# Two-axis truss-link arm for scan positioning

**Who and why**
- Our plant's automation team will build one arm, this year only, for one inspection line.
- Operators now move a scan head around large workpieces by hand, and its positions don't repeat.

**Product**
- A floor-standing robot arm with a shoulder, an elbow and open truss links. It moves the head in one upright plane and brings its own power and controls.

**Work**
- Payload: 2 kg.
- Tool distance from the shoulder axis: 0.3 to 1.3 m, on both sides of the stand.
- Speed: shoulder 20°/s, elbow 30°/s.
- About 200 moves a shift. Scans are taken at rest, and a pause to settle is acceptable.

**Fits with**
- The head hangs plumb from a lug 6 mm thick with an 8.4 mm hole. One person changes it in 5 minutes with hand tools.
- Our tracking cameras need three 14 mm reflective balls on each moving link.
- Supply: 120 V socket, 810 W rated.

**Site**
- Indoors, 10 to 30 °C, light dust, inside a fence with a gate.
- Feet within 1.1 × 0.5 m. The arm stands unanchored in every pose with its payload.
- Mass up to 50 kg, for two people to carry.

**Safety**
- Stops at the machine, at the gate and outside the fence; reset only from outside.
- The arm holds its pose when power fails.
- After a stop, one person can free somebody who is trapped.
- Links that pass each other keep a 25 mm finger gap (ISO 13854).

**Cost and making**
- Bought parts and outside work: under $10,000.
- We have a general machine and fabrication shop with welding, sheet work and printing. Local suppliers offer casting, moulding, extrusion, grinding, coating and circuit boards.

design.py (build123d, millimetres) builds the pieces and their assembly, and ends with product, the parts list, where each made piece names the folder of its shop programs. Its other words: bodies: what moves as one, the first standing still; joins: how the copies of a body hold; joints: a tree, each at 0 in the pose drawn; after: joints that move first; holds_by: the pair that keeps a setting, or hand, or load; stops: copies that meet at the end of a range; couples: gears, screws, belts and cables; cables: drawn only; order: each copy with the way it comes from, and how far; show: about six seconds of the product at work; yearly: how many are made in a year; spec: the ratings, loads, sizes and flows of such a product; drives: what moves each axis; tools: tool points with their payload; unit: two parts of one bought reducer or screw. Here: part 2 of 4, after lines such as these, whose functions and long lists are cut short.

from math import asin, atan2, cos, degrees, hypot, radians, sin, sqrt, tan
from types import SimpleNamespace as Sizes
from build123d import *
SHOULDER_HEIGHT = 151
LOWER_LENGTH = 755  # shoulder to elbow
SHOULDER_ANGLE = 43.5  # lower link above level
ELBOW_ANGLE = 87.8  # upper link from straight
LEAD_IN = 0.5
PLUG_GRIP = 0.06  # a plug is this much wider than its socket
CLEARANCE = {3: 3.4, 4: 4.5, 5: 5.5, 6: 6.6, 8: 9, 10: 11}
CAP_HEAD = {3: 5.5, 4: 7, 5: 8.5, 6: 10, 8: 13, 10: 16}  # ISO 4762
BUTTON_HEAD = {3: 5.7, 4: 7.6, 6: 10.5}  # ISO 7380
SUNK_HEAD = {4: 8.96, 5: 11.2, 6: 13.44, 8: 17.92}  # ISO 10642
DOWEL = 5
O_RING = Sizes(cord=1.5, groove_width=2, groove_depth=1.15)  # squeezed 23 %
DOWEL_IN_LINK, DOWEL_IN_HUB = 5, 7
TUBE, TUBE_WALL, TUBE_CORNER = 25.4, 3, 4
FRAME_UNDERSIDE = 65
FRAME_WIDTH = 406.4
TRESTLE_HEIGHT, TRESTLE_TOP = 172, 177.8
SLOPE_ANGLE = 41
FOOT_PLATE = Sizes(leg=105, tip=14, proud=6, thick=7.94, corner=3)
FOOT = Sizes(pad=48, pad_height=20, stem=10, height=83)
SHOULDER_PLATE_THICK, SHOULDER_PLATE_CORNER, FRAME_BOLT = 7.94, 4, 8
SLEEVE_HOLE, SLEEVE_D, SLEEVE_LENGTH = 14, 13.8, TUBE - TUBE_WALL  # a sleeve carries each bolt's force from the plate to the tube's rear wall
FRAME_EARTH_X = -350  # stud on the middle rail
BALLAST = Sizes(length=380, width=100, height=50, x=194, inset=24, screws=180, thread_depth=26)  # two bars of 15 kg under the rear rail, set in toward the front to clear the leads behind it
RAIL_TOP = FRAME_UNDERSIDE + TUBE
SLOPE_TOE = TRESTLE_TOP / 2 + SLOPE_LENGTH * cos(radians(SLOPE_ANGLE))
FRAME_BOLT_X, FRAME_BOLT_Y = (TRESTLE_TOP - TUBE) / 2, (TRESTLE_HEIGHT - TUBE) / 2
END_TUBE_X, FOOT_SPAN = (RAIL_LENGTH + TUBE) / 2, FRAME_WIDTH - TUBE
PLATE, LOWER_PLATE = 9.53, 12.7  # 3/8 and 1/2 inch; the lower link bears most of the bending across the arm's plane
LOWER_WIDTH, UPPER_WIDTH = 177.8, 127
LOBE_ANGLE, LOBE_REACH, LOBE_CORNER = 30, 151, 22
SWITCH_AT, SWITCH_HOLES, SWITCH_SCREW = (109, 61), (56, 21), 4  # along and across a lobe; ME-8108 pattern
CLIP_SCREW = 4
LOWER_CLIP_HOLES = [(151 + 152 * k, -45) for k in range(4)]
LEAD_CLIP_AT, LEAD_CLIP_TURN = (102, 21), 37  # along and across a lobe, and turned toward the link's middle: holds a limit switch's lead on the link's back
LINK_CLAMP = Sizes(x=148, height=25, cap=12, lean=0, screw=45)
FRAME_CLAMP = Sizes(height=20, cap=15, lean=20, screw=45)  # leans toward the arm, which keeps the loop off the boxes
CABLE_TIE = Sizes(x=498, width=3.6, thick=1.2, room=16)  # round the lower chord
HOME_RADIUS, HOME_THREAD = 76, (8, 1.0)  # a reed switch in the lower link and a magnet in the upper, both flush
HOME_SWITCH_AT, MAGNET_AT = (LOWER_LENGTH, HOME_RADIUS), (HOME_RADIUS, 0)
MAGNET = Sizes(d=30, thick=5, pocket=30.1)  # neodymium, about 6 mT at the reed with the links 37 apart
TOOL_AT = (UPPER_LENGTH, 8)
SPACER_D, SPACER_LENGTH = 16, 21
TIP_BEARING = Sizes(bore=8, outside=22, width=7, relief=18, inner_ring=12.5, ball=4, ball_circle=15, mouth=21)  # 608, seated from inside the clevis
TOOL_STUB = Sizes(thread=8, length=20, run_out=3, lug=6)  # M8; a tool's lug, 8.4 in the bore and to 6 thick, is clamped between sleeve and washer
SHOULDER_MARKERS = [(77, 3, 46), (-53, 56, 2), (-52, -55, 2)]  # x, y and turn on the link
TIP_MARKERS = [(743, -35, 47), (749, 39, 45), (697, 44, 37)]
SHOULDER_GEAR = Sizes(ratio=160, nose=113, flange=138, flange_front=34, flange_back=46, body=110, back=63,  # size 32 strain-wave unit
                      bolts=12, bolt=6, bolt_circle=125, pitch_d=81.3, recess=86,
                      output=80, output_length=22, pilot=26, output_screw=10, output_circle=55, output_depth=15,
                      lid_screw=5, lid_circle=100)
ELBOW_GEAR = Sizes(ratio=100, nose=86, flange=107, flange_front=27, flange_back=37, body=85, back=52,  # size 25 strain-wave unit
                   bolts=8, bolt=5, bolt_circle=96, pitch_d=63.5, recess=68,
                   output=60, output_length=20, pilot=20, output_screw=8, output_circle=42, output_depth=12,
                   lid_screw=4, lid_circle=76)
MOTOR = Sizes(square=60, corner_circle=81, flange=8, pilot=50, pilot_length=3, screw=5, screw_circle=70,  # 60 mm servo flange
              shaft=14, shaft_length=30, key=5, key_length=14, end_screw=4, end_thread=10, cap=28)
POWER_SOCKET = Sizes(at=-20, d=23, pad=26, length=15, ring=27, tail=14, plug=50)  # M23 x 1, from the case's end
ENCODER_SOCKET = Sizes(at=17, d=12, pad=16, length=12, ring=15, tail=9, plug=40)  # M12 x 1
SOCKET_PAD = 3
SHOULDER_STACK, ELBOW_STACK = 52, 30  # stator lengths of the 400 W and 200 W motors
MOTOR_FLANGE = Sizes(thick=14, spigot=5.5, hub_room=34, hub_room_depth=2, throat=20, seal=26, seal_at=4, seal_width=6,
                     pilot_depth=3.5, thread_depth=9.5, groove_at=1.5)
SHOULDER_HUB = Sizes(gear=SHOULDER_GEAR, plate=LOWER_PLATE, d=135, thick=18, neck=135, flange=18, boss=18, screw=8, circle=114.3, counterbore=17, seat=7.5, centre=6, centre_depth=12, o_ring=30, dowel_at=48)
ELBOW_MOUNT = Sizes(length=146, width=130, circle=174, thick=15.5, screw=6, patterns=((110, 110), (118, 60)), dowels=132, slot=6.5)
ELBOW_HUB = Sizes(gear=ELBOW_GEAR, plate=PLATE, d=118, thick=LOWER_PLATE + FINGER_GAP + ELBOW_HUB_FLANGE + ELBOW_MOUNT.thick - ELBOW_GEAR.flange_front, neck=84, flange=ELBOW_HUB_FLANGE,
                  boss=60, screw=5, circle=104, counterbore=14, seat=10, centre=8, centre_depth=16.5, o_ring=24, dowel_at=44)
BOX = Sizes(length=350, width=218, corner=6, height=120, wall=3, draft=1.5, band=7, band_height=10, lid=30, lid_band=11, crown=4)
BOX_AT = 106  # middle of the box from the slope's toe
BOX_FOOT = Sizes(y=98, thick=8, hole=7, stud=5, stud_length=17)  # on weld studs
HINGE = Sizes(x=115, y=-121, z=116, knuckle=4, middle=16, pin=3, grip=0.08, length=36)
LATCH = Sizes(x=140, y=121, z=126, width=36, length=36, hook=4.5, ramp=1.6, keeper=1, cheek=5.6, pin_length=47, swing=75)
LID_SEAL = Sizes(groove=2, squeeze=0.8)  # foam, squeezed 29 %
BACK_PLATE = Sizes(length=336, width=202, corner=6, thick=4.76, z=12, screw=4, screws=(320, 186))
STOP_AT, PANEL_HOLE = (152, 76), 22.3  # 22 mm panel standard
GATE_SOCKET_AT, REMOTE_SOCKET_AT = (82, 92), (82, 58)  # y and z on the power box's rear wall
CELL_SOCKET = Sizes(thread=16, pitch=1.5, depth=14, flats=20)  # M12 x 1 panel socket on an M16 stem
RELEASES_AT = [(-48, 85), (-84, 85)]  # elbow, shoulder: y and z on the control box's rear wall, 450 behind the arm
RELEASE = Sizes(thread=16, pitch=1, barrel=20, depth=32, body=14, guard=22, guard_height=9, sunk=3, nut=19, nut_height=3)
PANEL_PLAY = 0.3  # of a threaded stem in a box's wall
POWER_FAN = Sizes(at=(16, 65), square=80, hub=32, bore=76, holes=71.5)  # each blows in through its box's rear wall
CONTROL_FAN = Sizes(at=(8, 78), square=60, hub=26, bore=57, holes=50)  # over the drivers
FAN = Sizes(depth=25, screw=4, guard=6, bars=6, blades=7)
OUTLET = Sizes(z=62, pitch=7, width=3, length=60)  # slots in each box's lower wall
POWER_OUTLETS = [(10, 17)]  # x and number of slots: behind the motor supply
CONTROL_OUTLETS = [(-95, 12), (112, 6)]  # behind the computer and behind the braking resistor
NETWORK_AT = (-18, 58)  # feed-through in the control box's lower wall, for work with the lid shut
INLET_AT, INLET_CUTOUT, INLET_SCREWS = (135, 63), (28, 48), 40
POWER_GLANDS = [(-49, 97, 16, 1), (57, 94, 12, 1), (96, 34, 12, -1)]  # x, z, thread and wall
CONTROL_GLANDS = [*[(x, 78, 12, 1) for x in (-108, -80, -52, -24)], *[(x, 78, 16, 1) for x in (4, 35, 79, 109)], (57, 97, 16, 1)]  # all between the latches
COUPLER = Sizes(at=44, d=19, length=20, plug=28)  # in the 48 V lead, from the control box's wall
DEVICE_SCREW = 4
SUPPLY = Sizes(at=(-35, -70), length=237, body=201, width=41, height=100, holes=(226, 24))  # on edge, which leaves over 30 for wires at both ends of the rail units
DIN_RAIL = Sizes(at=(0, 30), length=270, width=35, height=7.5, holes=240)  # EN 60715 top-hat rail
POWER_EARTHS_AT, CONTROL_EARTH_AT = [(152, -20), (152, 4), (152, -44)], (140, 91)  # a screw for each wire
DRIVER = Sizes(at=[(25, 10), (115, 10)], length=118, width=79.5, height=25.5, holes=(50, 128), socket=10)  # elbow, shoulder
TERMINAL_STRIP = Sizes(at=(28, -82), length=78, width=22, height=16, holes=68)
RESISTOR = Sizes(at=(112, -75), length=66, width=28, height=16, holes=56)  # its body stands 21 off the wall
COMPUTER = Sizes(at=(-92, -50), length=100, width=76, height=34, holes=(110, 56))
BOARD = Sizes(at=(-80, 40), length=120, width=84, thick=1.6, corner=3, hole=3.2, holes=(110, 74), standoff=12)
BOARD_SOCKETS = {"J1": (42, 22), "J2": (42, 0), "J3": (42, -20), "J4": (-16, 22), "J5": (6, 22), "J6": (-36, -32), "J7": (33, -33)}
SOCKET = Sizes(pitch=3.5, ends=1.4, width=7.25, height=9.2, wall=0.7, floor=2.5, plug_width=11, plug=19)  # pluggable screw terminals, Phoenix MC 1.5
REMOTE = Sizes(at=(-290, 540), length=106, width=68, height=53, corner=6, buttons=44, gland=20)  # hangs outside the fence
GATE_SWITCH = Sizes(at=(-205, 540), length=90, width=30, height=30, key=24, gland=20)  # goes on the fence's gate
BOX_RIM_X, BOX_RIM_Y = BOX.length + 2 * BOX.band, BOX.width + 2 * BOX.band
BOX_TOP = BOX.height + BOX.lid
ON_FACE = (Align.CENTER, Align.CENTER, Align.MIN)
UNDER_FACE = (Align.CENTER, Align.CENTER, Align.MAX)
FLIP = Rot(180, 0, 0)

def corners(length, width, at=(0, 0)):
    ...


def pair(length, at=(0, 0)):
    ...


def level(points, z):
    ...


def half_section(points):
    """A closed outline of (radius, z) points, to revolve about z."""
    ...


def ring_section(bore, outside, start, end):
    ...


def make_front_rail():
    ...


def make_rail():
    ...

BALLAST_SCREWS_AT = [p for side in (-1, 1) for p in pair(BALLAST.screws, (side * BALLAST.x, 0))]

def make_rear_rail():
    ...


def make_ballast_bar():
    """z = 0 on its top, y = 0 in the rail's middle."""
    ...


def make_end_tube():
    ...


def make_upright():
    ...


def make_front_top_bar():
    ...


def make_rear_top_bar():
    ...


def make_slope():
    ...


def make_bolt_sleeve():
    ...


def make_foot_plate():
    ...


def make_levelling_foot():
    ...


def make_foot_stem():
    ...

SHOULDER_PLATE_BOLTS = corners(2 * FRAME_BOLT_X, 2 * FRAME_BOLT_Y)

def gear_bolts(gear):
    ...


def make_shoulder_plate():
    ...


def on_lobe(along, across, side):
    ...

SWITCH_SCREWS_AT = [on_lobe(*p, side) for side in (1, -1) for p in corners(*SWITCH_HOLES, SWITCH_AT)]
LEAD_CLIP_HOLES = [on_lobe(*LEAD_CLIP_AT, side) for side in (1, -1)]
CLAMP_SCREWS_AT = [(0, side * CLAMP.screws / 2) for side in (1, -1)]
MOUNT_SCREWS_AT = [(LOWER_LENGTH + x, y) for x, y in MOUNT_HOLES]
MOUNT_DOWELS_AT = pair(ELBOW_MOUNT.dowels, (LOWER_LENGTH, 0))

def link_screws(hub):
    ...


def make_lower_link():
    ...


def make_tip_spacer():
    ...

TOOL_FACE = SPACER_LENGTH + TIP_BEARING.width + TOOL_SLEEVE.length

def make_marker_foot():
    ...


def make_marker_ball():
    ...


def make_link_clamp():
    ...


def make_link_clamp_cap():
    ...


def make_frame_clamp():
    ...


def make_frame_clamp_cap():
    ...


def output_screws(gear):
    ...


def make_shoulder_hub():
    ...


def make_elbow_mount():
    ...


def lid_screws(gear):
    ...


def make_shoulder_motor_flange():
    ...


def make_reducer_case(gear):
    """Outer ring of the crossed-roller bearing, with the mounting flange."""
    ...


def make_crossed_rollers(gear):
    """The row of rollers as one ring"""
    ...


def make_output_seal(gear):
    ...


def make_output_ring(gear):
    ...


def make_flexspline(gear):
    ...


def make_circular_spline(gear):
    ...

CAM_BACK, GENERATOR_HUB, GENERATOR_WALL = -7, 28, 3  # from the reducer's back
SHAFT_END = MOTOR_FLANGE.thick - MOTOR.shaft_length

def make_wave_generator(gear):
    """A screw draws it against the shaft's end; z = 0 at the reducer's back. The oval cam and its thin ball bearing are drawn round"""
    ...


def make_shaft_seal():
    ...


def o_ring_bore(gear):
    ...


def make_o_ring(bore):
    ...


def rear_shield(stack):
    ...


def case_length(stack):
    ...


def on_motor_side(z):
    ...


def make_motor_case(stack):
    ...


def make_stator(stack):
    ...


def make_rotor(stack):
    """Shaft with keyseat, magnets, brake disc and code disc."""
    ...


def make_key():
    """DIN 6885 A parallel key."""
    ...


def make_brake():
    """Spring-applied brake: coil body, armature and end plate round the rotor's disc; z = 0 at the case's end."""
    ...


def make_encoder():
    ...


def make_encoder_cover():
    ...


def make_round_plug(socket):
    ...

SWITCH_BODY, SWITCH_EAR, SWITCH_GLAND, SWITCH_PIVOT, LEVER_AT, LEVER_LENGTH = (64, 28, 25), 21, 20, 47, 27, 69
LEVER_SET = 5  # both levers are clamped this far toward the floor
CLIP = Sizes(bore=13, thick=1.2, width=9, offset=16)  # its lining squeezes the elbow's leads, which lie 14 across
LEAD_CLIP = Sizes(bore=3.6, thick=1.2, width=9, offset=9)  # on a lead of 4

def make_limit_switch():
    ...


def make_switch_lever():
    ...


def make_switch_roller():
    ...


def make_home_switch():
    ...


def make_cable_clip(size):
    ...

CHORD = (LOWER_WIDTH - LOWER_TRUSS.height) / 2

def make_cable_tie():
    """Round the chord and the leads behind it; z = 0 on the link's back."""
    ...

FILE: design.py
# ================================================================ enclosures, bought with their cut-outs
def on_wall(x, z, side=1):
    """A place on the outside of the upper (1) or lower (-1) wall, z pointing out of the box."""
    return Pos(x, side * (BOX.width / 2 + z * tan(radians(BOX.draft))), z) * Rot(-side * (90 + BOX.draft), 0, 0)


def on_rear_wall(y, z, end=-1):
    """The same on the end that is turned away from the arm: -1 on the power box, 1 on the control box."""
    return Pos(end * (BOX.length / 2 + z * tan(radians(BOX.draft))), y, z) * Rot(0, end * (90 + BOX.draft), 0)


def knuckle(x, y, z, width, web_z):
    """A hinge or latch eye on the rim, with its web."""
    with BuildPart() as eye:
        with BuildSketch(Plane.YZ.offset(x)):
            with Locations((y, z)):
                Circle(HINGE.knuckle)
            with Locations(((y + (BOX_RIM_Y / 2 - 1) * (1 if y > 0 else -1)) / 2, web_z)):
                Rectangle(abs(y) - BOX_RIM_Y / 2 + 1, 2 * HINGE.knuckle - 1)
            if web_z != z:
                with Locations((y, (z + web_z + HINGE.knuckle - 0.5) / 2)):
                    Rectangle(HINGE.knuckle + 2, web_z + HINGE.knuckle - 0.5 - z)
        extrude(amount=width / 2, both=True)
    return eye.part


def pin_hole(y, z, d):
    with Locations(Pos(0, y, z) * Rot(0, 90, 0)):
        Hole(d / 2)


def enclosure(glands):
    eye = (HINGE.length - HINGE.middle) / 2 - 0.2
    with BuildPart() as box:
        with BuildSketch():
            RectangleRounded(BOX.length, BOX.width, BOX.corner)
        extrude(amount=BOX.height, taper=-BOX.draft)
        with BuildSketch(Plane.XY.offset(BOX.height)):
            RectangleRounded(BOX_RIM_X, BOX_RIM_Y, BOX.corner + BOX.band / 2)
        extrude(amount=-BOX.band_height)
        with BuildSketch(Plane.XY.offset(BOX.wall)):
            inset = 2 * BOX.wall * (1 - tan(radians(BOX.draft)))
            RectangleRounded(BOX.length - inset, BOX.width - inset, BOX.corner - BOX.wall)
        extrude(amount=BOX.height, taper=-BOX.draft, mode=Mode.SUBTRACT)
        # feet
        with BuildSketch():
            with Locations(*corners(FOOT_SPAN - 30, 2 * BOX_FOOT.y)):
                SlotCenterToCenter(30, 16)
            with Locations(*corners(FOOT_SPAN, 2 * BOX_FOOT.y)):
                Circle(BOX_FOOT.hole / 2, mode=Mode.SUBTRACT)
        extrude(amount=-BOX_FOOT.thick)
        # bosses with threaded inserts for the back plate
        with Locations(*level(corners(*BACK_PLATE.screws), BACK_PLATE.z)):
            Cylinder(6, BACK_PLATE.z - 1, align=UNDER_FACE)
            Hole(BACK_PLATE.screw / 2, BACK_PLATE.z - BOX.wall)
        for x in (-HINGE.x, HINGE.x):
            for side in (-1, 1):
                add(knuckle(x + side * (HINGE.length - eye) / 2, HINGE.y, HINGE.z, eye, HINGE.z))
        pin_hole(HINGE.y, HINGE.z, HINGE.pin - HINGE.grip)
        # keepers for the latches
        with Locations(*level(pair(2 * LATCH.x, (0, LATCH.y + LATCH.keeper)), BOX.height - BOX.band_height)):
            Box(LATCH.width, BOX.band, 5, align=(Align.CENTER, Align.MAX, Align.MIN))
        for x, z, d, wall in glands:
            with Locations(on_wall(x, z, wall)):
                Hole((d + PANEL_PLAY) / 2, BOX.wall + 1)
    return box.part


def fan_screws(fan):
    return corners(fan.holes, fan.holes)


def vented_enclosure(glands, fan, end, outlets):
    through = BOX.wall + 1
    with BuildPart() as box:
        add(enclosure(glands))
        for x, slots in outlets:
            with Locations(on_wall(x, OUTLET.z, side=-1)):
                with GridLocations(OUTLET.pitch, 0, slots, 1):
                    Box(OUTLET.width, OUTLET.length, 2 * through, mode=Mode.SUBTRACT)
        with Locations(on_rear_wall(*fan.at, end)):
            Hole(fan.bore / 2, through)
            with Locations(*fan_screws(fan)):
                Hole(CLEARANCE[FAN.screw] / 2, through)
    return box.part


def make_power_box():
    through = BOX.wall + 1
    with BuildPart() as box:
        add(vented_enclosure(POWER_GLANDS, POWER_FAN, -1, POWER_OUTLETS))
        with Locations(on_wall(*INLET_AT, side=-1)):
            Box(*INLET_CUTOUT, 2 * through, mode=Mode.SUBTRACT)
            with Locations(*pair(INLET_SCREWS)):
                Hole(CLEARANCE[3] / 2, through)
        with Locations(on_rear_wall(*GATE_SOCKET_AT), on_rear_wall(*REMOTE_SOCKET_AT)):
            Hole((CELL_SOCKET.thread + PANEL_PLAY) / 2, through)
    return box.part


def make_control_box():
    through = BOX.wall + 1
    with BuildPart() as box:
        add(vented_enclosure(CONTROL_GLANDS, CONTROL_FAN, 1, CONTROL_OUTLETS))
        with Locations(on_wall(*NETWORK_AT, side=-1)):
            Hole(PANEL_HOLE / 2, through)
        with Locations(*[on_rear_wall(*at, 1) for at in RELEASES_AT]):
            Hole((RELEASE.thread + PANEL_PLAY) / 2, through)
    return box.part


def seal_groove(z):
    with BuildSketch(Plane.XY.offset(z)) as groove:
        RectangleRounded(BOX_RIM_X - 4, BOX_RIM_Y - 4, BOX.corner + 1.5)
        RectangleRounded(BOX_RIM_X - 10, BOX_RIM_Y - 10, BOX.corner - 1.5, mode=Mode.SUBTRACT)
    return groove.sketch


def enclosure_lid(stop=False):
    with BuildPart() as lid:
        with BuildSketch(Plane.XY.offset(BOX.height)):
            RectangleRounded(BOX_RIM_X, BOX_RIM_Y, BOX.corner + BOX.band / 2)
        extrude(amount=BOX.lid_band)
        with BuildSketch(Plane.XY.offset(BOX.height + BOX.lid_band)):
            RectangleRounded(BOX.length + 2 * BOX.crown, BOX.width + 2 * BOX.crown, BOX.corner + 1)
        extrude(amount=BOX.lid - BOX.lid_band, taper=BOX.draft)
        fillet(lid.edges().group_by(Axis.Z)[-1], 2)
        with BuildSketch(Plane.XY.offset(BOX.height)):
            RectangleRounded(BOX.length + 1, BOX.width + 1, BOX.corner - 2)
        extrude(amount=BOX.lid - BOX.wall, mode=Mode.SUBTRACT)
        extrude(seal_groove(BOX.height), amount=LID_SEAL.groove, mode=Mode.SUBTRACT)
        for side in (-1, 1):
            add(knuckle(side * HINGE.x, HINGE.y, HINGE.z, HINGE.middle, LATCH.z))
            for cheek in (-1, 1):
                add(knuckle(side * LATCH.x + cheek * (LATCH.width / 2 + 3), LATCH.y, LATCH.z, LATCH.cheek, LATCH.z))
        pin_hole(HINGE.y, HINGE.z, HINGE.pin + 0.1)
        pin_hole(LATCH.y, LATCH.z, HINGE.pin - HINGE.grip)
        if stop:
            with Locations(STOP_AT):
                Hole(PANEL_HOLE / 2)
    return lid.part


def make_power_lid():
    return enclosure_lid(stop=True)


def make_control_lid():
    return enclosure_lid()


def make_lid_seal():
    with BuildPart() as seal:
        extrude(seal_groove(BOX.height - LID_SEAL.squeeze), amount=LID_SEAL.groove + LID_SEAL.squeeze)
    return seal.part


def make_latch():
    """Its ramp draws the lid down; then it hooks under the keeper in line with its pivot, held by the seal's pressure."""
    back, under = LATCH.keeper + 0.4, BOX.height - BOX.band_height - LATCH.z
    with BuildPart() as latch:
        with BuildSketch(Plane.YZ):
            Circle(3.5)
            Polygon((back, 0), (back, under), (-0.5, under), (-LATCH.hook, under - LATCH.ramp), (back, under - 7), (back, 6 - LATCH.length), (back + 2.5, -LATCH.length),
                    (back + 5.5, -LATCH.length), (back + 3, 6 - LATCH.length), (back + 3, 0), align=None)
        extrude(amount=LATCH.width / 2, both=True)
        pin_hole(0, 0, HINGE.pin + 0.1)
    return latch.part


# ================================================================ back plates and board
POWER_PLATE_HOLES = [*corners(*SUPPLY.holes, SUPPLY.at), *pair(DIN_RAIL.holes, DIN_RAIL.at), *POWER_EARTHS_AT]
CONTROL_PLATE_HOLES = [*[p for at in DRIVER.at for p in corners(*DRIVER.holes, at)], *corners(*COMPUTER.holes, COMPUTER.at),
                       *pair(TERMINAL_STRIP.holes, TERMINAL_STRIP.at), *pair(RESISTOR.holes, RESISTOR.at), CONTROL_EARTH_AT]
STANDOFFS_AT, STANDOFF_HOLE = corners(*BOARD.holes, BOARD.at), 4.2


def back_plate_blank():
    with BuildSketch() as blank:
        RectangleRounded(BACK_PLATE.length, BACK_PLATE.width, BACK_PLATE.corner)
        with Locations(*corners(*BACK_PLATE.screws)):
            Circle(CLEARANCE[BACK_PLATE.screw] / 2, mode=Mode.SUBTRACT)
    return blank.sketch


def make_power_plate():
    with BuildPart() as plate:
        extrude(back_plate_blank(), amount=BACK_PLATE.thick)
        with Locations(*POWER_PLATE_HOLES):
            Hole(DEVICE_SCREW / 2)
    return plate.part


def make_control_plate():
    with BuildPart() as plate:
        extrude(back_plate_blank(), amount=BACK_PLATE.thick)
        with Locations(*CONTROL_PLATE_HOLES):
            Hole(DEVICE_SCREW / 2)
        with Locations(*STANDOFFS_AT):
            Hole(STANDOFF_HOLE / 2)
    return plate.part


def make_interface_board():
    with BuildPart() as board:
        with BuildSketch():
            RectangleRounded(BOARD.length, BOARD.width, BOARD.corner)
            with Locations(*corners(*BOARD.holes)):
                Circle(BOARD.hole / 2, mode=Mode.SUBTRACT)
        extrude(amount=BOARD.thick)
    return board.part


def socket_length(ways):
    return ways * SOCKET.pitch + SOCKET.ends


def coding_key(ways, depth):
    """Between the last two ways, so that it lies elsewhere on each size of plug."""
    with Locations(((ways / 2 - 1) * SOCKET.pitch, SOCKET.wall - SOCKET.width / 2, SOCKET.floor)):
        return Box(1.2, 2 * depth, SOCKET.height, align=ON_FACE, mode=Mode.PRIVATE)


def make_board_socket(ways):
    with BuildPart() as socket:
        Box(socket_length(ways), SOCKET.width, SOCKET.height, align=ON_FACE)
        with Locations((0, 0, SOCKET.floor)):
            Box(socket_length(ways) - 2 * SOCKET.wall, SOCKET.width - 2 * SOCKET.wall, SOCKET.height, align=ON_FACE, mode=Mode.SUBTRACT)
        add(coding_key(ways, 1), mode=Mode.SUBTRACT)
    return socket.part


def make_board_plug(ways):
    length, head = socket_length(ways) - 2 * SOCKET.wall + PLUG_GRIP, SOCKET.plug - SOCKET.height
    with BuildPart() as plug:
        with Locations((0, 0, SOCKET.floor)):
            Box(length, SOCKET.width - 2 * SOCKET.wall + PLUG_GRIP, SOCKET.height, align=ON_FACE)
        add(coding_key(ways, SOCKET.wall))
        with Locations((0, 0, SOCKET.height)):
            Box(length, SOCKET.plug_width, head, align=ON_FACE)
    return plug.part


# ================================================================ electrical units, bought
EAR = 2  # thickness of the units' mounting ears
SUPPLY_TERMINALS = Sizes(z=60, depth=8, width=30, height=40)  # in finger-safe housings: mains at the front end, 48 V at the rear
DRIVER_SOCKETS = {"motor": (-20, 42), "encoder": (20, 42), "control": (-20, 0), "supply": (-20, -45), "resistor": (20, -45)}
COMPUTER_SOCKETS = {"board": (-25, 26), "network": (-20, -12), "console": (15, -12), "feed-through": (25, 26)}


def ears(length, width, holes):
    with BuildSketch() as plate:
        RectangleRounded(length, width, 2)
        with Locations(*holes):
            Circle(CLEARANCE[DEVICE_SCREW] / 2, mode=Mode.SUBTRACT)
    return plate.sketch


def fins(count, pitch, length, top):
    with Locations((0, 0, top)):
        with GridLocations(pitch, 0, count, 1):
            Box(pitch / 2, length, 3, mode=Mode.SUBTRACT)


def make_motor_supply():
    with BuildPart() as supply:
        extrude(ears(SUPPLY.length, SUPPLY.width, corners(*SUPPLY.holes)), amount=EAR)
        Box(SUPPLY.body, SUPPLY.width, SUPPLY.height, align=ON_FACE)
        fins(15, 12, SUPPLY.width - 12, SUPPLY.height)
        with Locations(*level(pair(SUPPLY.body + SUPPLY_TERMINALS.depth), SUPPLY_TERMINALS.z)):
            Box(SUPPLY_TERMINALS.depth, SUPPLY_TERMINALS.width, SUPPLY_TERMINALS.height)
    return supply.part


def make_din_rail():
    half, top = DIN_RAIL.width / 2, DIN_RAIL.height
    with BuildPart() as rail:
        with BuildSketch(Plane.YZ):
            Polygon((-13.5, 0), (13.5, 0), (13.5, top - 1), (half, top - 1), (half, top), (12.5, top), (12.5, 1),
                    (-12.5, 1), (-12.5, top), (-half, top), (-half, top - 1), (-13.5, top - 1), align=None)
        extrude(amount=DIN_RAIL.length / 2, both=True)
        with Locations(*pair(DIN_RAIL.holes)):
            Hole(CLEARANCE[DEVICE_SCREW] / 2)
    return rail.part


def make_rail_unit(unit):
    """A stepped housing that clips over the top-hat rail; z = 0 on the rail."""
    half = DIN_RAIL.width / 2
    with BuildPart() as housing:
        with Locations((0, 0, -4)):
            Box(unit.width, unit.length, unit.shoulder + 4, align=ON_FACE)
        Box(unit.width, 42, unit.height, align=ON_FACE)
        with BuildSketch(Plane.YZ):
            Polygon((-half, 0), (-half, -1), (0.5 - half, -1), (-half - 1, -4), (half + 1, -4), (half - 0.5, -1), (half, -1), (half, 0), align=None)
        extrude(amount=unit.width, both=True, mode=Mode.SUBTRACT)
        with Locations((0, 0, unit.height)):
            Box(unit.width - 8, 24, 2, mode=Mode.SUBTRACT)
    return housing.part


def make_servo_driver():
    with BuildPart() as driver:
        extrude(ears(DRIVER.width, DRIVER.holes[1] + 10, corners(*DRIVER.holes)), amount=EAR)
        Box(DRIVER.width, DRIVER.length, DRIVER.height, align=ON_FACE)
        with Locations(*level(DRIVER_SOCKETS.values(), DRIVER.height)):
            Box(30, 14, 3, align=ON_FACE)
            Box(27, 11, DRIVER.socket, align=ON_FACE)
    return driver.part


def make_terminal_strip():
    with BuildPart() as strip:
        extrude(ears(TERMINAL_STRIP.length, TERMINAL_STRIP.width, pair(TERMINAL_STRIP.holes)), amount=EAR)
        Box(TERMINAL_STRIP.holes - 10, TERMINAL_STRIP.width, TERMINAL_STRIP.height, align=ON_FACE)
        fins(3, 18, TERMINAL_STRIP.width - 4, TERMINAL_STRIP.height)
    return strip.part


def make_braking_resistor():
    with BuildPart() as resistor:
        extrude(ears(RESISTOR.length, RESISTOR.width, pair(RESISTOR.holes)), amount=EAR)
        Box(RESISTOR.holes - 10, RESISTOR.width - 8, RESISTOR.height, align=ON_FACE)
        fins(7, 6, RESISTOR.width, RESISTOR.height)
    return resistor.part


def make_computer():
    with BuildPart() as computer:
        extrude(ears(COMPUTER.holes[0] + 10, COMPUTER.width, corners(*COMPUTER.holes)), amount=EAR)
        Box(COMPUTER.length, COMPUTER.width, COMPUTER.height, align=ON_FACE)
        fins(11, 8, COMPUTER.width, COMPUTER.height)
        with Locations(*level(COMPUTER_SOCKETS.values(), COMPUTER.height - 2)):
            Box(16, 12, 8, align=ON_FACE)
    return computer.part


STOP_COLLAR, STOP_COLLAR_RADII, STOP_BLOCK = 17, (18, 16.5), 44


def make_stop_switch():
    """Collar and barrel; z = 0 on the lid."""
    with BuildPart() as switch:
        Cone(*STOP_COLLAR_RADII, STOP_COLLAR, align=ON_FACE)
        Cylinder(11, 14, align=UNDER_FACE)
    return switch.part


def make_contact_block():
    with BuildPart() as block:
        with Locations((0, 0, -BOX.wall)):
            Box(30, 38, STOP_BLOCK - BOX.wall, align=UNDER_FACE)
        Cylinder(11, 14, align=UNDER_FACE, mode=Mode.SUBTRACT)
    return block.part


def make_stop_button():
    with BuildPart() as button:
        revolve(half_section([(0, 0), (14, 0), (14, 3), (20, 3), (20, 13), (18, 17), (0, 18.5)]), Axis.Z)
    return button.part


def lead_outlet(unit):
    """The gland in the end of a unit that lies on the floor."""
    with Locations(Pos(-unit.length / 2, 0, unit.height / 2) * Rot(0, -90, 0)):
        Cone(9, 6, unit.gland, align=ON_FACE)


def make_remote_station():
    """Its box, with the stop button's collar; the contact blocks inside are left out"""
    with BuildPart() as station:
        with BuildSketch():
            RectangleRounded(REMOTE.length, REMOTE.width, REMOTE.corner)
        extrude(amount=REMOTE.height)
        fillet(station.edges().group_by(Axis.Z)[-1], 2)
        with Locations((REMOTE.buttons / 2, 0, REMOTE.height)):
            Cone(*STOP_COLLAR_RADII, STOP_COLLAR, align=ON_FACE)
        lead_outlet(REMOTE)
    return station.part


def make_reset_button():
    """Flush button in its bezel; z = 0 on the station."""
    with BuildPart() as button:
        revolve(half_section([(0, 0), (14.5, 0), (14, 11), (12, 11), (12, 10), (0, 10)]), Axis.Z)
    return button.part


def make_gate_switch():
    """With the gate's key in its head"""
    with BuildPart() as switch:
        Box(GATE_SWITCH.length, GATE_SWITCH.width, GATE_SWITCH.height, align=ON_FACE)
        fillet(switch.edges().filter_by(Axis.X), 2)
        with Locations(((GATE_SWITCH.length + GATE_SWITCH.key) / 2, 0, GATE_SWITCH.height / 2)):
            Box(GATE_SWITCH.key, GATE_SWITCH.width / 2, 3)
        with Locations((-GATE_SWITCH.length / 4, GATE_SWITCH.width / 3), (-GATE_SWITCH.length / 4, -GATE_SWITCH.width / 3)):
            Hole(CLEARANCE[DEVICE_SCREW] / 2)
        lead_outlet(GATE_SWITCH)
    return switch.part


def make_cell_socket():
    """z = 0 on the wall."""
    with BuildPart() as socket:
        extrude(hexagon(CELL_SOCKET.flats), amount=SOCKET_PAD)
        Cylinder(ENCODER_SOCKET.d / 2, ENCODER_SOCKET.length, align=ON_FACE)
        Cylinder(CELL_SOCKET.thread / 2, CELL_SOCKET.depth, align=UNDER_FACE)
    return socket.part


def make_release_button():
    """The button lies sunk in its guard ring, so that only a fingertip works it; z = 0 on the wall."""
    with BuildPart() as button:
        Cylinder(RELEASE.guard / 2, RELEASE.guard_height, align=ON_FACE)
        chamfer(button.edges().sort_by(Axis.Z)[-1], LEAD_IN)
        with Locations((0, 0, RELEASE.guard_height)):
            Hole(RELEASE.thread / 2, RELEASE.sunk)
        Cylinder(RELEASE.thread / 2, RELEASE.barrel, align=UNDER_FACE)
        Cylinder(RELEASE.body / 2, RELEASE.depth, align=UNDER_FACE)
    return button.part


def fan_outline(size):
    with BuildSketch() as outline:
        RectangleRounded(size.square, size.square, 4)
        with Locations(*fan_screws(size)):
            Circle(CLEARANCE[FAN.screw] / 2, mode=Mode.SUBTRACT)
    return outline.sketch


def make_fan(size):
    """Frame, struts, hub and blades as one"""
    blade = (size.bore - size.hub) / 2
    with BuildPart() as fan:
        extrude(fan_outline(size), amount=FAN.depth)
        Hole(size.bore / 2)
        Cylinder(size.hub / 2, FAN.depth, align=ON_FACE)
        with Locations((0, 0, FAN.depth)):
            for turn in (0, 90):
                Box(size.square, 3, 3, rotation=(0, 0, turn), align=UNDER_FACE)
        with Locations((0, 0, 11)):
            with PolarLocations((size.hub + blade) / 2 - 2, FAN.blades):
                Box(blade, 18, 1.5, rotation=(50, 0, 0))
    return fan.part


def make_fan_guard(size):
    """The filter mat behind its bars is left out"""
    with BuildPart() as guard:
        extrude(fan_outline(size), amount=FAN.guard)
        with BuildSketch():
            with GridLocations(0, FAN.bars, 1, size.bore // FAN.bars):
                Rectangle(size.bore, FAN.bars - 2)
            Circle(size.bore / 2, mode=Mode.INTERSECT)
        extrude(amount=FAN.guard, mode=Mode.SUBTRACT)
    return guard.part


FEED_THROUGH = Sizes(thread=22, pitch=1.5, depth=26, flange=29, proud=4, nut=27)


def make_network_socket():
    """RJ45 on the outside; z = 0 on the wall."""
    with BuildPart() as socket:
        Cylinder(FEED_THROUGH.flange / 2, FEED_THROUGH.proud, align=ON_FACE)
        Cylinder(FEED_THROUGH.thread / 2, FEED_THROUGH.depth, align=UNDER_FACE)
        with Locations((0, 0, FEED_THROUGH.proud)):
            Box(11.9, 8.3, 14, align=UNDER_FACE, mode=Mode.SUBTRACT)
    return socket.part


def make_supply_coupler():
    with BuildPart() as coupler:
        Cylinder(COUPLER.d / 2, COUPLER.length, align=ON_FACE)
        chamfer(coupler.edges().sort_by(Axis.Z)[0], 2)
        with Locations((0, 0, COUPLER.length)):
            Hole(6, 10)
    return coupler.part


def make_supply_plug():
    with BuildPart() as plug:
        Cylinder(COUPLER.d / 2, COUPLER.plug, align=ON_FACE)
        chamfer(plug.edges().sort_by(Axis.Z)[-1], 2)
        Cylinder(6, 10, align=UNDER_FACE)
    return plug.part


INLET_FLANGE, INLET_DEPTH, INLET_SOCKET, MAINS_PLUG = 3, 32, 16, (22, 16, 46)
INLET_BODY = [size - 0.4 for size in INLET_CUTOUT]
INLET_LEADS = {"motor supply": (-6, 0, 6), "logic supply": (0, 14, 5), "earth": (6, -14, 3)}  # place and diameter
BOOT = Sizes(wall=1.5, depth=38, lip=0.6, lip_at=6, lip_width=2)  # its lip snaps into a groove round the inlet's body


def boot_lip():
    with BuildSketch(Plane.XY.offset(-BOOT.lip_at)) as lip:
        Rectangle(*INLET_BODY)
        Rectangle(*(size - 2 * BOOT.lip for size in INLET_BODY), mode=Mode.SUBTRACT)
    return lip.sketch


def make_mains_inlet():
    with BuildPart() as inlet:
        with BuildSketch():
            RectangleRounded(INLET_SCREWS + 10, INLET_CUTOUT[1] + 8, 4)
            with Locations(*pair(INLET_SCREWS)):
                Circle(CLEARANCE[3] / 2, mode=Mode.SUBTRACT)
        extrude(amount=INLET_FLANGE)
        Box(*INLET_BODY, INLET_DEPTH, align=UNDER_FACE)
        extrude(boot_lip(), amount=-BOOT.lip_width, mode=Mode.SUBTRACT)
        with Locations((0, -14, INLET_FLANGE)):
            Box(19, 13, 4, align=ON_FACE)
        with Locations((0, 12, INLET_FLANGE)):
            Box(*MAINS_PLUG[:2], INLET_SOCKET, align=UNDER_FACE, mode=Mode.SUBTRACT)
    return inlet.part


def make_inlet_boot():
    """Over the inlet's back and its terminals; z = 0 on the outside of the wall."""
    with BuildPart() as boot:
        with Locations((0, 0, -BOX.wall)):
            Box(*(size + 2 * BOOT.wall for size in INLET_BODY), BOOT.depth + BOOT.wall - BOX.wall, align=UNDER_FACE)
        Box(*INLET_BODY, BOOT.depth, align=UNDER_FACE, mode=Mode.SUBTRACT)
        extrude(boot_lip(), amount=-BOOT.lip_width)
        for x, y, d in INLET_LEADS.values():
            with Locations((x, y, 0)):
                Hole(d / 2)
    return boot.part


def make_mains_plug():
    with BuildPart() as plug:
        Box(MAINS_PLUG[0] + PLUG_GRIP, MAINS_PLUG[1] + PLUG_GRIP, 32, align=ON_FACE)
        with Locations((0, 0, 32)):
            Cone(7, 4.5, MAINS_PLUG[2] - 32, align=ON_FACE)
    return plug.part


def make_wall_plug():
    """NEMA 5-15."""
    with BuildPart() as plug:
        Box(34, 26, 22, align=(Align.MIN, Align.CENTER, Align.MIN))
        with Locations((42, -6.35, 14), (42, 6.35, 14)):
            Box(16, 1.5, 6.35)
        with Locations(Pos(34, 0, 4) * Rot(0, 90, 0)):
            Cylinder(2.4, 19, align=ON_FACE)
    return plug.part


def make_lead_plug():
    with BuildPart() as plug:
        Box(30, 16, 12, align=(Align.MIN, Align.CENTER, Align.MIN))
        with Locations((30, 0, 6)):
            Box(20, 12, 8)
    return plug.part


LUG = Sizes(eye=8, thick=0.8, barrel=4.6, barrel_at=6, length=16)


def make_earth_lug():
    """Ring terminal, crimped on a 1.5 mm2 wire."""
    with BuildPart() as lug:
        with BuildSketch():
            Circle(LUG.eye / 2)
            Rectangle(LUG.length, 3, align=(Align.MIN, Align.CENTER))
            Circle(LOCK_WASHER.bore / 2, mode=Mode.SUBTRACT)
        extrude(amount=LUG.thick)
        with Locations(Pos(LUG.barrel_at, 0, LUG.barrel / 2 + 0.2) * Rot(0, 90, 0)):
            Cylinder(LUG.barrel / 2, LUG.length - LUG.barrel_at, align=ON_FACE)
    return lug.part


# ================================================================ standard parts
STUD_COLLAR, EARTH_STUD_LENGTH, M8_WASHER, BOX_WASHER, M4_WASHER = 1.5, 10, 1.6, 1, 0.8
LOCK_WASHER = Sizes(bore=4.3, outside=8, thick=0.5)  # DIN 6798 A, its teeth pressed flat
LOCK_NUT = {3: (5.5, 2.4, 4), 4: (7, 3.2, 5), 5: (8, 4.7, 6.2), 8: (13, 6.8, 9.2)}
HEX_KEY = {3: 2.5, 4: 3, 5: 4, 6: 5, 8: 6, 10: 8}
GLAND = {12: Sizes(flats=15, cap=16.7, length=22, bore=6.5), 16: Sizes(flats=19, cap=21.2, length=25, bore=10)}
GLAND_THREAD, GLAND_NUT = 8, 4.5


def hexagon(flats, z=0):
    with BuildSketch(Plane.XY.offset(z)) as outline:
        RegularPolygon(flats / 2, 6, major_radius=False)
    return outline.sketch


def shank(d, length, top=0):
    tip = min(0.12 * d, 0.6)
    return [(0, -length), (d / 2 - tip, -length), (d / 2, tip - length), (d / 2, top)]


def make_cap_screw(d, length):
    head = CAP_HEAD[d] / 2
    with BuildPart() as screw:
        revolve(half_section([*shank(d, length), (head, 0), (head, 0.9 * d), (head - 0.1 * d, d), (0, d)]), Axis.Z)
        extrude(hexagon(HEX_KEY[d], d), amount=-0.55 * d, mode=Mode.SUBTRACT)
    return screw.part


def make_sunk_screw(d, length):
    head = SUNK_HEAD[d] / 2
    with BuildPart() as screw:
        revolve(half_section([*shank(d, length, d / 2 - head), (head, 0), (0, 0)]), Axis.Z)
        extrude(hexagon(0.625 * d), amount=-0.44 * d, mode=Mode.SUBTRACT)
    return screw.part


def make_button_screw(d, length):
    head = BUTTON_HEAD[d] / 2
    with BuildPart() as screw:
        revolve(half_section([*shank(d, length), (head, 0), (head, 0.08 * d), (0.905 * head, 0.22 * d), (0.4 * d, 0.55 * d), (0, 0.55 * d)]), Axis.Z)
        extrude(hexagon(0.625 * d, 0.55 * d), amount=-0.33 * d, mode=Mode.SUBTRACT)
    return screw.part


def make_weld_stud(d, length, collar):
    with BuildPart() as stud:
        Cylinder(d / 2, length, align=ON_FACE)
        chamfer(stud.edges().sort_by(Axis.Z)[-1], 0.1 * d)
        Cylinder(collar / 2, STUD_COLLAR, align=ON_FACE)
    return stud.part


def make_nut(d, flats, height):
    with BuildPart() as nut:
        extrude(hexagon(flats), amount=height)
        Hole(d / 2)
    return nut.part


def make_lock_nut(d):
    flats, metal, height = LOCK_NUT[d]
    with BuildPart() as nut:
        extrude(hexagon(flats), amount=metal)
        Cylinder(0.47 * flats, height, align=ON_FACE)
        Hole(d / 2)
    return nut.part


def make_ring(bore, outside, height):
    with BuildPart() as ring:
        revolve(ring_section(bore, outside, 0, height), Axis.Z)
    return ring.part


def ball_row(play=0):
    """Between a 608's rings, where it runs in the inner ring's groove; the balls are drawn as one with the outer ring"""
    with BuildPart() as row:
        with Locations((0, 0, TIP_BEARING.width / 2)):
            Torus(TIP_BEARING.ball_circle / 2, TIP_BEARING.ball / 2 + play)
    return row.part


def make_inner_ring():
    with BuildPart() as ring:
        revolve(ring_section(TIP_BEARING.bore, TIP_BEARING.inner_ring, 0, TIP_BEARING.width), Axis.Z)
        add(ball_row(0.02), mode=Mode.SUBTRACT)
    return ring.part


def make_outer_ring():
    with BuildPart() as ring:
        revolve(ring_section(TIP_BEARING.inner_ring + 0.1, TIP_BEARING.outside, 0, TIP_BEARING.width), Axis.Z)
        add(ball_row())
    return ring.part


def make_dowel(d, length):
    with BuildPart() as dowel:
        Cylinder(d / 2, length, align=ON_FACE)
        chamfer(dowel.edges().filter_by(GeomType.CIRCLE), 0.1 * d)
    return dowel.part


def make_magnet():
    with BuildPart() as magnet:
        Cylinder(MAGNET.d / 2, MAGNET.thick, align=ON_FACE)
        chamfer(magnet.edges().filter_by(GeomType.CIRCLE), 0.15)
    return magnet.part


def make_gland(d):
    size = GLAND[d]
    with BuildPart() as gland:
        revolve(half_section([(0, -GLAND_THREAD), (d / 2, -GLAND_THREAD), (d / 2, 5.5), (size.cap / 2, 5.5), (size.cap / 2, size.length - 6),
                              (0.36 * size.cap, size.length), (0, size.length)]), Axis.Z)
        extrude(hexagon(size.flats), amount=3.5)
        Hole(size.bore / 2)
    return gland.part


# ================================================================ places
def facing(y, angle=0):
    """On the shoulder axis at depth y: x along the angle, z toward the front."""
    return Pos(0, y, SHOULDER_HEIGHT) * Rot(90, 0, 0) * Rot(0, 0, angle)


def each(place, points, z=0, turn=Location()):
    return [place * Pos(x, y, z) * turn for x, y in points]


MIDDLE_Y, RAIL_Z = FRAME_WIDTH / 2, FRAME_UNDERSIDE + TUBE / 2
TRESTLE_YS = (TUBE / 2, FRAME_WIDTH - TUBE / 2)
TOP_BAR_Z = RAIL_Z + TRESTLE_HEIGHT - TUBE
LEFT, RIGHT = Pos(0, MIDDLE_Y, 0), Pos(0, MIDDLE_Y, 0) * Rot(0, 0, 180)
UP_SLOPE = Pos(-SLOPE_TOE, 0, RAIL_TOP) * Rot(0, -SLOPE_ANGLE, 0)
FEET = [Pos(x, y, 0) * Rot(0, 0, 180 + 90 * k) for k, (x, y) in enumerate(corners(2 * END_TUBE_X, FOOT_SPAN, (0, MIDDLE_Y)))]
FOOT_PLATE_Z = FRAME_UNDERSIDE - FOOT_PLATE.thick
BALLAST_SCREWS = each(Pos(0, TRESTLE_YS[1], RAIL_TOP), BALLAST_SCREWS_AT)

SHOULDER_PLATE = facing(0)
SHOULDER_OUTPUT_Y = -SHOULDER_PLATE_THICK - SHOULDER_GEAR.flange_back
SHOULDER_DRIVE = facing(SHOULDER_OUTPUT_Y, 90) * FLIP

SHOULDER_OUTPUT = facing(SHOULDER_OUTPUT_Y, SHOULDER_ANGLE)
LOWER = SHOULDER_OUTPUT * Pos(0, 0, SHOULDER_HUB.thick)
ELBOW_PLATE = LOWER * Pos(LOWER_LENGTH, 0, -ELBOW_MOUNT.thick)
ELBOW_DRIVE = ELBOW_PLATE * Pos(0, 0, ELBOW_GEAR.flange_front) * Rot(0, 180, 0)
ELBOW_OUTPUT = ELBOW_PLATE * Pos(0, 0, ELBOW_GEAR.flange_front) * Rot(0, 0, ELBOW_ANGLE)
UPPER = ELBOW_OUTPUT * Pos(0, 0, ELBOW_HUB.thick)
TOOL = UPPER * Pos(*TOOL_AT, PLATE)
CHEEK_FRONT = 2 * PLATE + SPACER_LENGTH
TOOL_POINT = TOOL * Pos(0, 0, TOOL_FACE + TOOL_STUB.lug / 2)

SHOULDER_BACK, ELBOW_BACK = SHOULDER_DRIVE * Pos(0, 0, SHOULDER_GEAR.back), ELBOW_DRIVE * Pos(0, 0, ELBOW_GEAR.back)
BACKS = (SHOULDER_BACK, ELBOW_BACK)
SHOULDER_MOTOR, ELBOW_MOTOR = MOTORS = [back * Pos(0, 0, MOTOR_FLANGE.thick) for back in BACKS]
SHOULDER_TAIL, ELBOW_TAIL = TAILS = [motor * Pos(0, 0, case_length(stack)) for motor, stack in zip(MOTORS, (SHOULDER_STACK, ELBOW_STACK))]
MOTOR_PLUGS, ENCODER_PLUGS = ([tail * on_motor_side(socket.at) * Pos(0, 0, SOCKET_PAD) for tail in TAILS] for socket in (POWER_SOCKET, ENCODER_SOCKET))
HUB_O_RING_AT = Pos(0, 0, O_RING.groove_depth / 2)
GENERATOR_FRONTS = [back * Pos(0, 0, SHAFT_END - GENERATOR_WALL) * FLIP for back in BACKS]
O_RING_AT = Pos(0, 0, -MOTOR_FLANGE.groove_at - O_RING.groove_width / 2)

SWITCHES = [LOWER * Pos(*on_lobe(*SWITCH_AT, side)) * Rot(0, 0, side * LOBE_ANGLE) * FLIP for side in (1, -1)]
# The floor opens each switch with the link 2.2 degrees above level and 4.9 before the switch's head would land; with the feet 10 longer, 4.4 are left.
LEVERS = [switch * Pos(SWITCH_PIVOT, 0, LEVER_AT) * Rot(0, 0, -side * LEVER_SET) for switch, side in zip(SWITCHES, (1, -1))]
CLIPS = each(LOWER, LOWER_CLIP_HOLES[:3], turn=FLIP)
LEAD_CLIPS = [LOWER * Pos(*at) * Rot(0, 0, 90 - side * (90 + LEAD_CLIP_TURN)) * FLIP for at, side in zip(LEAD_CLIP_HOLES, (1, -1))]
ON_LINK_BACK, ON_TOP_BAR = LOWER * Pos(LINK_CLAMP.x, 0) * FLIP, Pos(0, TUBE, TOP_BAR_Z) * Rot(-90, 0, -90)
LINK_CLAMP_SCREWS, FRAME_CLAMP_SCREWS = (each(foot, CLAMP_SCREWS_AT, clamp.height + clamp.cap) for foot, clamp in ((ON_LINK_BACK, LINK_CLAMP), (ON_TOP_BAR, FRAME_CLAMP)))
TIE = LOWER * Pos(CABLE_TIE.x, (CHORD - LOWER_WIDTH) / 2)
HOME = LOWER * Pos(*HOME_SWITCH_AT, LOWER_PLATE) * FLIP
MARKERS = [*[LOWER * Pos(x, y, LOWER_PLATE) * Rot(0, 0, turn) for x, y, turn in SHOULDER_MARKERS],
           *[UPPER * Pos(x, y, CHEEK_FRONT) * Rot(0, 0, turn) for x, y, turn in TIP_MARKERS]]

POWER, CONTROL = BOXES = [side * UP_SLOPE * Pos(BOX_AT, 0, BOX_FOOT.thick) * Rot(0, 0, -90) for side in (LEFT, RIGHT)]
POWER_DECK, CONTROL_DECK = DECKS = [box * Pos(0, 0, BACK_PLATE.z + BACK_PLATE.thick) for box in BOXES]
ON_RAIL = POWER_DECK * Pos(0, DIN_RAIL.at[1], DIN_RAIL.height)
ON_BOARD = CONTROL_DECK * Pos(*BOARD.at, BOARD.standoff - BACK_PLATE.thick + BOARD.thick)
FRAME_EARTH = Pos(FRAME_EARTH_X, MIDDLE_Y, RAIL_TOP) * Rot(0, 0, 90)
EARTHS = [*each(POWER_DECK, POWER_EARTHS_AT), CONTROL_DECK * Pos(*CONTROL_EARTH_AT), FRAME_EARTH * Pos(0, 0, STUD_COLLAR)]
EARTH_LUGS = [p * Pos(0, 0, LOCK_WASHER.thick) * Rot(0, 0, 180) for p in EARTHS]
BOX_STUDS = [p for box in BOXES for p in each(box, corners(FOOT_SPAN, 2 * BOX_FOOT.y), -BOX_FOOT.thick)]
STOP = POWER * Pos(*STOP_AT, BOX_TOP)
GATE_SOCKET, REMOTE_SOCKET = CELL_SOCKETS = [POWER * on_rear_wall(*at) for at in (GATE_SOCKET_AT, REMOTE_SOCKET_AT)]
GATE_PLUG, REMOTE_PLUG = (socket * Pos(0, 0, SOCKET_PAD) for socket in CELL_SOCKETS)
GATE, STATION = (Pos(*unit.at) * Rot(0, 0, 90) for unit in (GATE_SWITCH, REMOTE))
RELEASES = [CONTROL * on_rear_wall(*at, 1) for at in RELEASES_AT]
POWER_VENT, CONTROL_VENT = POWER * on_rear_wall(*POWER_FAN.at), CONTROL * on_rear_wall(*CONTROL_FAN.at, 1)
FAN_HOLES = [*each(POWER_VENT, fan_screws(POWER_FAN)), *each(CONTROL_VENT, fan_screws(CONTROL_FAN))]
NETWORK = CONTROL * on_wall(*NETWORK_AT, side=-1)
SUPPLY_COUPLER = CONTROL * on_wall(*CONTROL_GLANDS[-1][:2]) * Pos(0, 0, COUPLER.at)
INLET = POWER * on_wall(*INLET_AT, side=-1)
MAINS = INLET * Pos(0, 12, INLET_FLANGE - INLET_SOCKET)
LID_PIVOT = (CONTROL * Pos(0, HINGE.y, HINGE.z)).position


def lid_opening():
    """How far a lid swings until its crown lies on the end tube's outer corner."""
    dx, dz = END_TUBE_X + TUBE / 2 - TUBE_CORNER - LID_PIVOT.X, RAIL_TOP - TUBE_CORNER - LID_PIVOT.Z
    return 180 - SLOPE_ANGLE - degrees(atan2(dz, dx) + asin((BOX_TOP - HINGE.z + TUBE_CORNER) / hypot(dx, dz)))


OPEN_LID = CONTROL * Pos(0, HINGE.y, HINGE.z) * Rot(lid_opening(), 0, 0) * Pos(0, -HINGE.y, -HINGE.z)
LATCHES = [lid * Pos(x, LATCH.y, LATCH.z) for lid in (POWER, OPEN_LID) for x in (-LATCH.x, LATCH.x)]
LATCH_ANGLES = (0, 0, 68, 42)
FLOOR_PLUGS = [Pos(800, 0, 0) * Rot(0, 0, -25), Pos(800, 330, 0) * Rot(0, 0, 50)]
WALL_PLUG = Pos(-620, 70, 0) * Rot(0, 0, 180)


def glands(box, holes, d):
    return [box * on_wall(x, z, wall) for x, z, size, wall in holes if size == d]


def all_glands(d):
    return glands(POWER, POWER_GLANDS, d) + glands(CONTROL, CONTROL_GLANDS, d)


if __name__ == "__main__":
    end_tube, upright, slope, foot_plate, ballast_bar = make_end_tube(), make_upright(), make_slope(), make_foot_plate(), make_ballast_bar()
    foot, foot_stem, foot_nut = make_levelling_foot(), make_foot_stem(), make_nut(FOOT.stem, 16, 5)
    sleeve, frame_bolt, m8_washer, m8_nut = make_bolt_sleeve(), make_cap_screw(FRAME_BOLT, 50), make_ring(8.4, 16, M8_WASHER), make_lock_nut(FRAME_BOLT)
    box_stud, box_washer, box_nut = make_weld_stud(BOX_FOOT.stud, BOX_FOOT.stud_length, BOX_FOOT.stud + 1), make_ring(5.3, 10, BOX_WASHER), make_lock_nut(BOX_FOOT.stud)
    m3x12, m4x6, m4x20, m4x30, m5x16, m5x20 = (make_cap_screw(*size) for size in ((3, 12), (4, 6), (4, 20), (4, 30), (5, 16), (5, 20)))
    m6x20, m6x25, m8x20, m10x20 = (make_cap_screw(*size) for size in ((6, 20), (6, 25), (8, 20), (10, 20)))
    sunk_m4, sunk_m5, sunk_m6, sunk_m8 = (make_sunk_screw(*size) for size in ((4, 16), (5, 20), (6, 16), (8, 30)))
    button_m3, button_m4, clip_screw, plate_screw, fan_screw = (make_button_screw(*size) for size in ((3, 6), (4, 6), (4, 10), (4, 12), (4, 40)))
    end_screw, hub_pin, mount_pin = make_cap_screw(MOTOR.end_screw, 10), make_dowel(DOWEL, DOWEL_IN_HUB + DOWEL_IN_LINK), make_dowel(DOWEL, 24)
    hinge_pin, latch_pin = make_dowel(HINGE.pin, HINGE.length), make_dowel(HINGE.pin, LATCH.pin_length)
    key, shaft_seal, motor_plug, encoder_plug = make_key(), make_shaft_seal(), make_round_plug(POWER_SOCKET), make_round_plug(ENCODER_SOCKET)
    brake, encoder, encoder_cover, front_bearing, rear_bearing = make_brake(), make_encoder(), make_encoder_cover(), make_ring(15, 35, 11), make_ring(10, 26, 8)
    switch, lever, roller, clip = make_limit_switch(), make_switch_lever(), make_switch_roller(), make_cable_clip(CLIP)
    lead_clip, m4_washer = make_cable_clip(LEAD_CLIP), make_ring(4.3, 9, M4_WASHER)
    link_clamp_screw, frame_clamp_screw = (make_cap_screw(CLIP_SCREW, clamp.screw) for clamp in (LINK_CLAMP, FRAME_CLAMP))
    cell_socket, stop_button, release_button, release_nut = make_cell_socket(), make_stop_button(), make_release_button(), make_nut(RELEASE.thread, RELEASE.nut, RELEASE.nut_height)
    spacer, inner_ring, outer_ring = make_tip_spacer(), make_inner_ring(), make_outer_ring()
    marker_foot, marker_ball, latch, lid_seal = make_marker_foot(), make_marker_ball(), make_latch(), make_lid_seal()
    gland_12, gland_16, gland_nut_12, gland_nut_16 = make_gland(12), make_gland(16), make_nut(12, 17, GLAND_NUT), make_nut(16, 22, GLAND_NUT)
    driver, standoff, lead_plug = make_servo_driver(), make_ring(3, STANDOFF_HOLE, BOARD.standoff), make_lead_plug()
    on_socket = {name: ON_BOARD * Pos(*at) for name, at in BOARD_SOCKETS.items()}
    lock_washer, earth_lug, inlet_nut, m4_nut = make_ring(LOCK_WASHER.bore, LOCK_WASHER.outside, LOCK_WASHER.thick), make_earth_lug(), make_lock_nut(3), make_lock_nut(4)

    assembly = Compound(children=[
        Pos(0, TRESTLE_YS[0], RAIL_Z) * make_front_rail(),  # Front rail-1
        Pos(0, MIDDLE_Y, RAIL_Z) * make_rail(),  # Rail-1
        Pos(0, TRESTLE_YS[1], RAIL_Z) * make_rear_rail(),  # Rear rail-1
        *[Pos(x, MIDDLE_Y, RAIL_Z) * Rot(0, 0, 90) * end_tube for x in (-END_TUBE_X, END_TUBE_X)],  # End tube
        *[Pos(side * FRAME_BOLT_X, y, SHOULDER_HEIGHT) * Rot(0, side * 90, 0) * upright for y in TRESTLE_YS for side in (-1, 1)],  # Upright
        Pos(0, TRESTLE_YS[0], TOP_BAR_Z) * make_front_top_bar(),  # Front top bar-1
        Pos(0, TRESTLE_YS[1], TOP_BAR_Z) * make_rear_top_bar(),  # Rear top bar-1
        *[side * UP_SLOPE * Pos(0, y * FOOT_SPAN / 2, -TUBE / 2) * slope for side, y in ((LEFT, -1), (LEFT, 1), (RIGHT, 1), (RIGHT, -1))],  # Slope
        *[p * Pos(0, 0, FOOT_PLATE_Z) * foot_plate for p in FEET],  # Foot plate
        *[p * sleeve for p in each(SHOULDER_PLATE, SHOULDER_PLATE_BOLTS, -SLEEVE_LENGTH)],  # Bolt sleeve
        *[p * box_stud for p in BOX_STUDS],  # Box stud
        FRAME_EARTH * make_weld_stud(DEVICE_SCREW, EARTH_STUD_LENGTH, LOCK_WASHER.outside),  # Earth stud-1
        *[p * foot for p in FEET],  # Foot pad
        *[p * foot_stem for p in FEET],  # Foot stem
        *[p * Pos(0, 0, FOOT_PLATE_Z) * FLIP * foot_nut for p in FEET],  # Foot nut
        *[Pos(side * BALLAST.x, TRESTLE_YS[1], FRAME_UNDERSIDE) * ballast_bar for side in (-1, 1)],  # Ballast bar
        *[p * m8_washer for p in BALLAST_SCREWS],  # Ballast washer
        *[p * Pos(0, 0, M8_WASHER) * frame_bolt for p in BALLAST_SCREWS],  # Ballast screw

        SHOULDER_PLATE * make_shoulder_plate(),  # Shoulder plate-1
        *[p * frame_bolt for p in each(SHOULDER_PLATE, SHOULDER_PLATE_BOLTS, SHOULDER_PLATE_THICK + M8_WASHER)],  # Frame bolt
        *[p * m8_washer for z in (SHOULDER_PLATE_THICK, -TUBE - M8_WASHER) for p in each(SHOULDER_PLATE, SHOULDER_PLATE_BOLTS, z)],  # Frame washer
        *[p * m8_nut for p in each(SHOULDER_PLATE, SHOULDER_PLATE_BOLTS, -TUBE - M8_WASHER, FLIP)],  # Frame nut
        SHOULDER_DRIVE * make_reducer_case(SHOULDER_GEAR),  # Shoulder reducer case-1
        SHOULDER_DRIVE * make_crossed_rollers(SHOULDER_GEAR),  # Shoulder crossed rollers-1
        SHOULDER_DRIVE * make_output_seal(SHOULDER_GEAR),  # Shoulder output seal-1
        SHOULDER_DRIVE * make_circular_spline(SHOULDER_GEAR),  # Shoulder circular spline-1
        SHOULDER_OUTPUT * FLIP * make_output_ring(SHOULDER_GEAR),  # Shoulder output ring-1
        SHOULDER_OUTPUT * FLIP * make_flexspline(SHOULDER_GEAR),  # Shoulder flexspline-1
        SHOULDER_BACK * make_wave_generator(SHOULDER_GEAR),  # Shoulder wave generator-1
        *[p * m6x20 for p in each(SHOULDER_DRIVE, gear_bolts(SHOULDER_GEAR), SHOULDER_GEAR.flange_front, FLIP)],  # Shoulder reducer screw
        SHOULDER_BACK * make_shoulder_motor_flange(),  # Shoulder motor flange-1
        SHOULDER_BACK * O_RING_AT * make_o_ring(o_ring_bore(SHOULDER_GEAR)),  # Shoulder O-ring-1
        *[p * m5x20 for p in each(SHOULDER_MOTOR, lid_screws(SHOULDER_GEAR))],  # Shoulder flange screw
        SHOULDER_MOTOR * make_motor_case(SHOULDER_STACK),  # Shoulder motor case-1
        SHOULDER_MOTOR * make_stator(SHOULDER_STACK),  # Shoulder stator-1
        SHOULDER_MOTOR * make_rotor(SHOULDER_STACK),  # Shoulder rotor-1
        SHOULDER_MOTOR * front_bearing,  # Shoulder front bearing-1
        SHOULDER_MOTOR * Pos(0, 0, rear_shield(SHOULDER_STACK)) * rear_bearing,  # Shoulder rear bearing-1
        SHOULDER_TAIL * brake,  # Shoulder brake-1
        SHOULDER_TAIL * encoder,  # Shoulder encoder-1
        SHOULDER_TAIL * encoder_cover,  # Shoulder encoder cover-1
        SHOULDER_OUTPUT * make_shoulder_hub(),  # Shoulder hub-1
        *[p * m10x20 for p in each(SHOULDER_OUTPUT, output_screws(SHOULDER_GEAR), SHOULDER_HUB.seat)],  # Shoulder hub screw
        SHOULDER_OUTPUT * HUB_O_RING_AT * make_o_ring(SHOULDER_HUB.o_ring),  # Shoulder hub O-ring-1

        LOWER * make_lower_link(),  # Lower link-1
        *[p * sunk_m8 for p in each(LOWER, link_screws(SHOULDER_HUB), LOWER_PLATE)],  # Lower link screw
        LOWER * Pos(0, 0, LOWER_PLATE) * make_button_screw(SHOULDER_HUB.centre, 10),  # Hub centre screw-1
        *[p * switch for p in SWITCHES],  # Limit switch
        *[p * lever for p in LEVERS],  # Switch lever
        *[p * Pos(LEVER_LENGTH, 0, 7.5) * roller for p in LEVERS],  # Switch roller
        *[p * m4x30 for p in each(LOWER, SWITCH_SCREWS_AT, -SWITCH_EAR, FLIP)],  # Switch screw
        *[p * clip for p in CLIPS],  # Cable clip
        *[p * lead_clip for p in LEAD_CLIPS],  # Lead clip
        *[p * Pos(0, 0, 2 * CLIP.thick) * clip_screw for p in (*CLIPS, *LEAD_CLIPS)],  # Clip screw
        ON_LINK_BACK * make_link_clamp(),  # Link clamp-1
        ON_LINK_BACK * make_link_clamp_cap(),  # Link clamp cap-1
        ON_TOP_BAR * make_frame_clamp(),  # Frame clamp-1
        ON_TOP_BAR * make_frame_clamp_cap(),  # Frame clamp cap-1
        *[p * m4_washer for p in (*LINK_CLAMP_SCREWS, *FRAME_CLAMP_SCREWS)],  # Clamp washer
        *[p * Pos(0, 0, M4_WASHER) * link_clamp_screw for p in LINK_CLAMP_SCREWS],  # Link clamp screw
        *[p * Pos(0, 0, M4_WASHER) * frame_clamp_screw for p in FRAME_CLAMP_SCREWS],  # Frame clamp screw
        TIE * make_cable_tie(),  # Cable tie-1
        HOME * make_home_switch(),  # Home switch-1
        LOWER * Pos(*HOME_SWITCH_AT) * FLIP * make_nut(HOME_THREAD[0], 13, 4),  # Home switch nut-1

        ELBOW_PLATE * make_elbow_mount(),  # Elbow mount-1
        *[p * mount_pin for p in each(LOWER, MOUNT_DOWELS_AT, -ELBOW_MOUNT.thick)],  # Mount dowel
        *[p * m6x25 for p in each(LOWER, MOUNT_SCREWS_AT, -ELBOW_MOUNT.thick, FLIP)],  # Mount screw
        ELBOW_DRIVE * make_reducer_case(ELBOW_GEAR),  # Elbow reducer case-1
        ELBOW_DRIVE * make_crossed_rollers(ELBOW_GEAR),  # Elbow crossed rollers-1
        ELBOW_DRIVE * make_output_seal(ELBOW_GEAR),  # Elbow output seal-1
        ELBOW_DRIVE * make_circular_spline(ELBOW_GEAR),  # Elbow circular spline-1
        ELBOW_OUTPUT * FLIP * make_output_ring(ELBOW_GEAR),  # Elbow output ring-1
        ELBOW_OUTPUT * FLIP * make_flexspline(ELBOW_GEAR),  # Elbow flexspline-1
        ELBOW_BACK * make_wave_generator(ELBOW_GEAR),  # Elbow wave generator-1
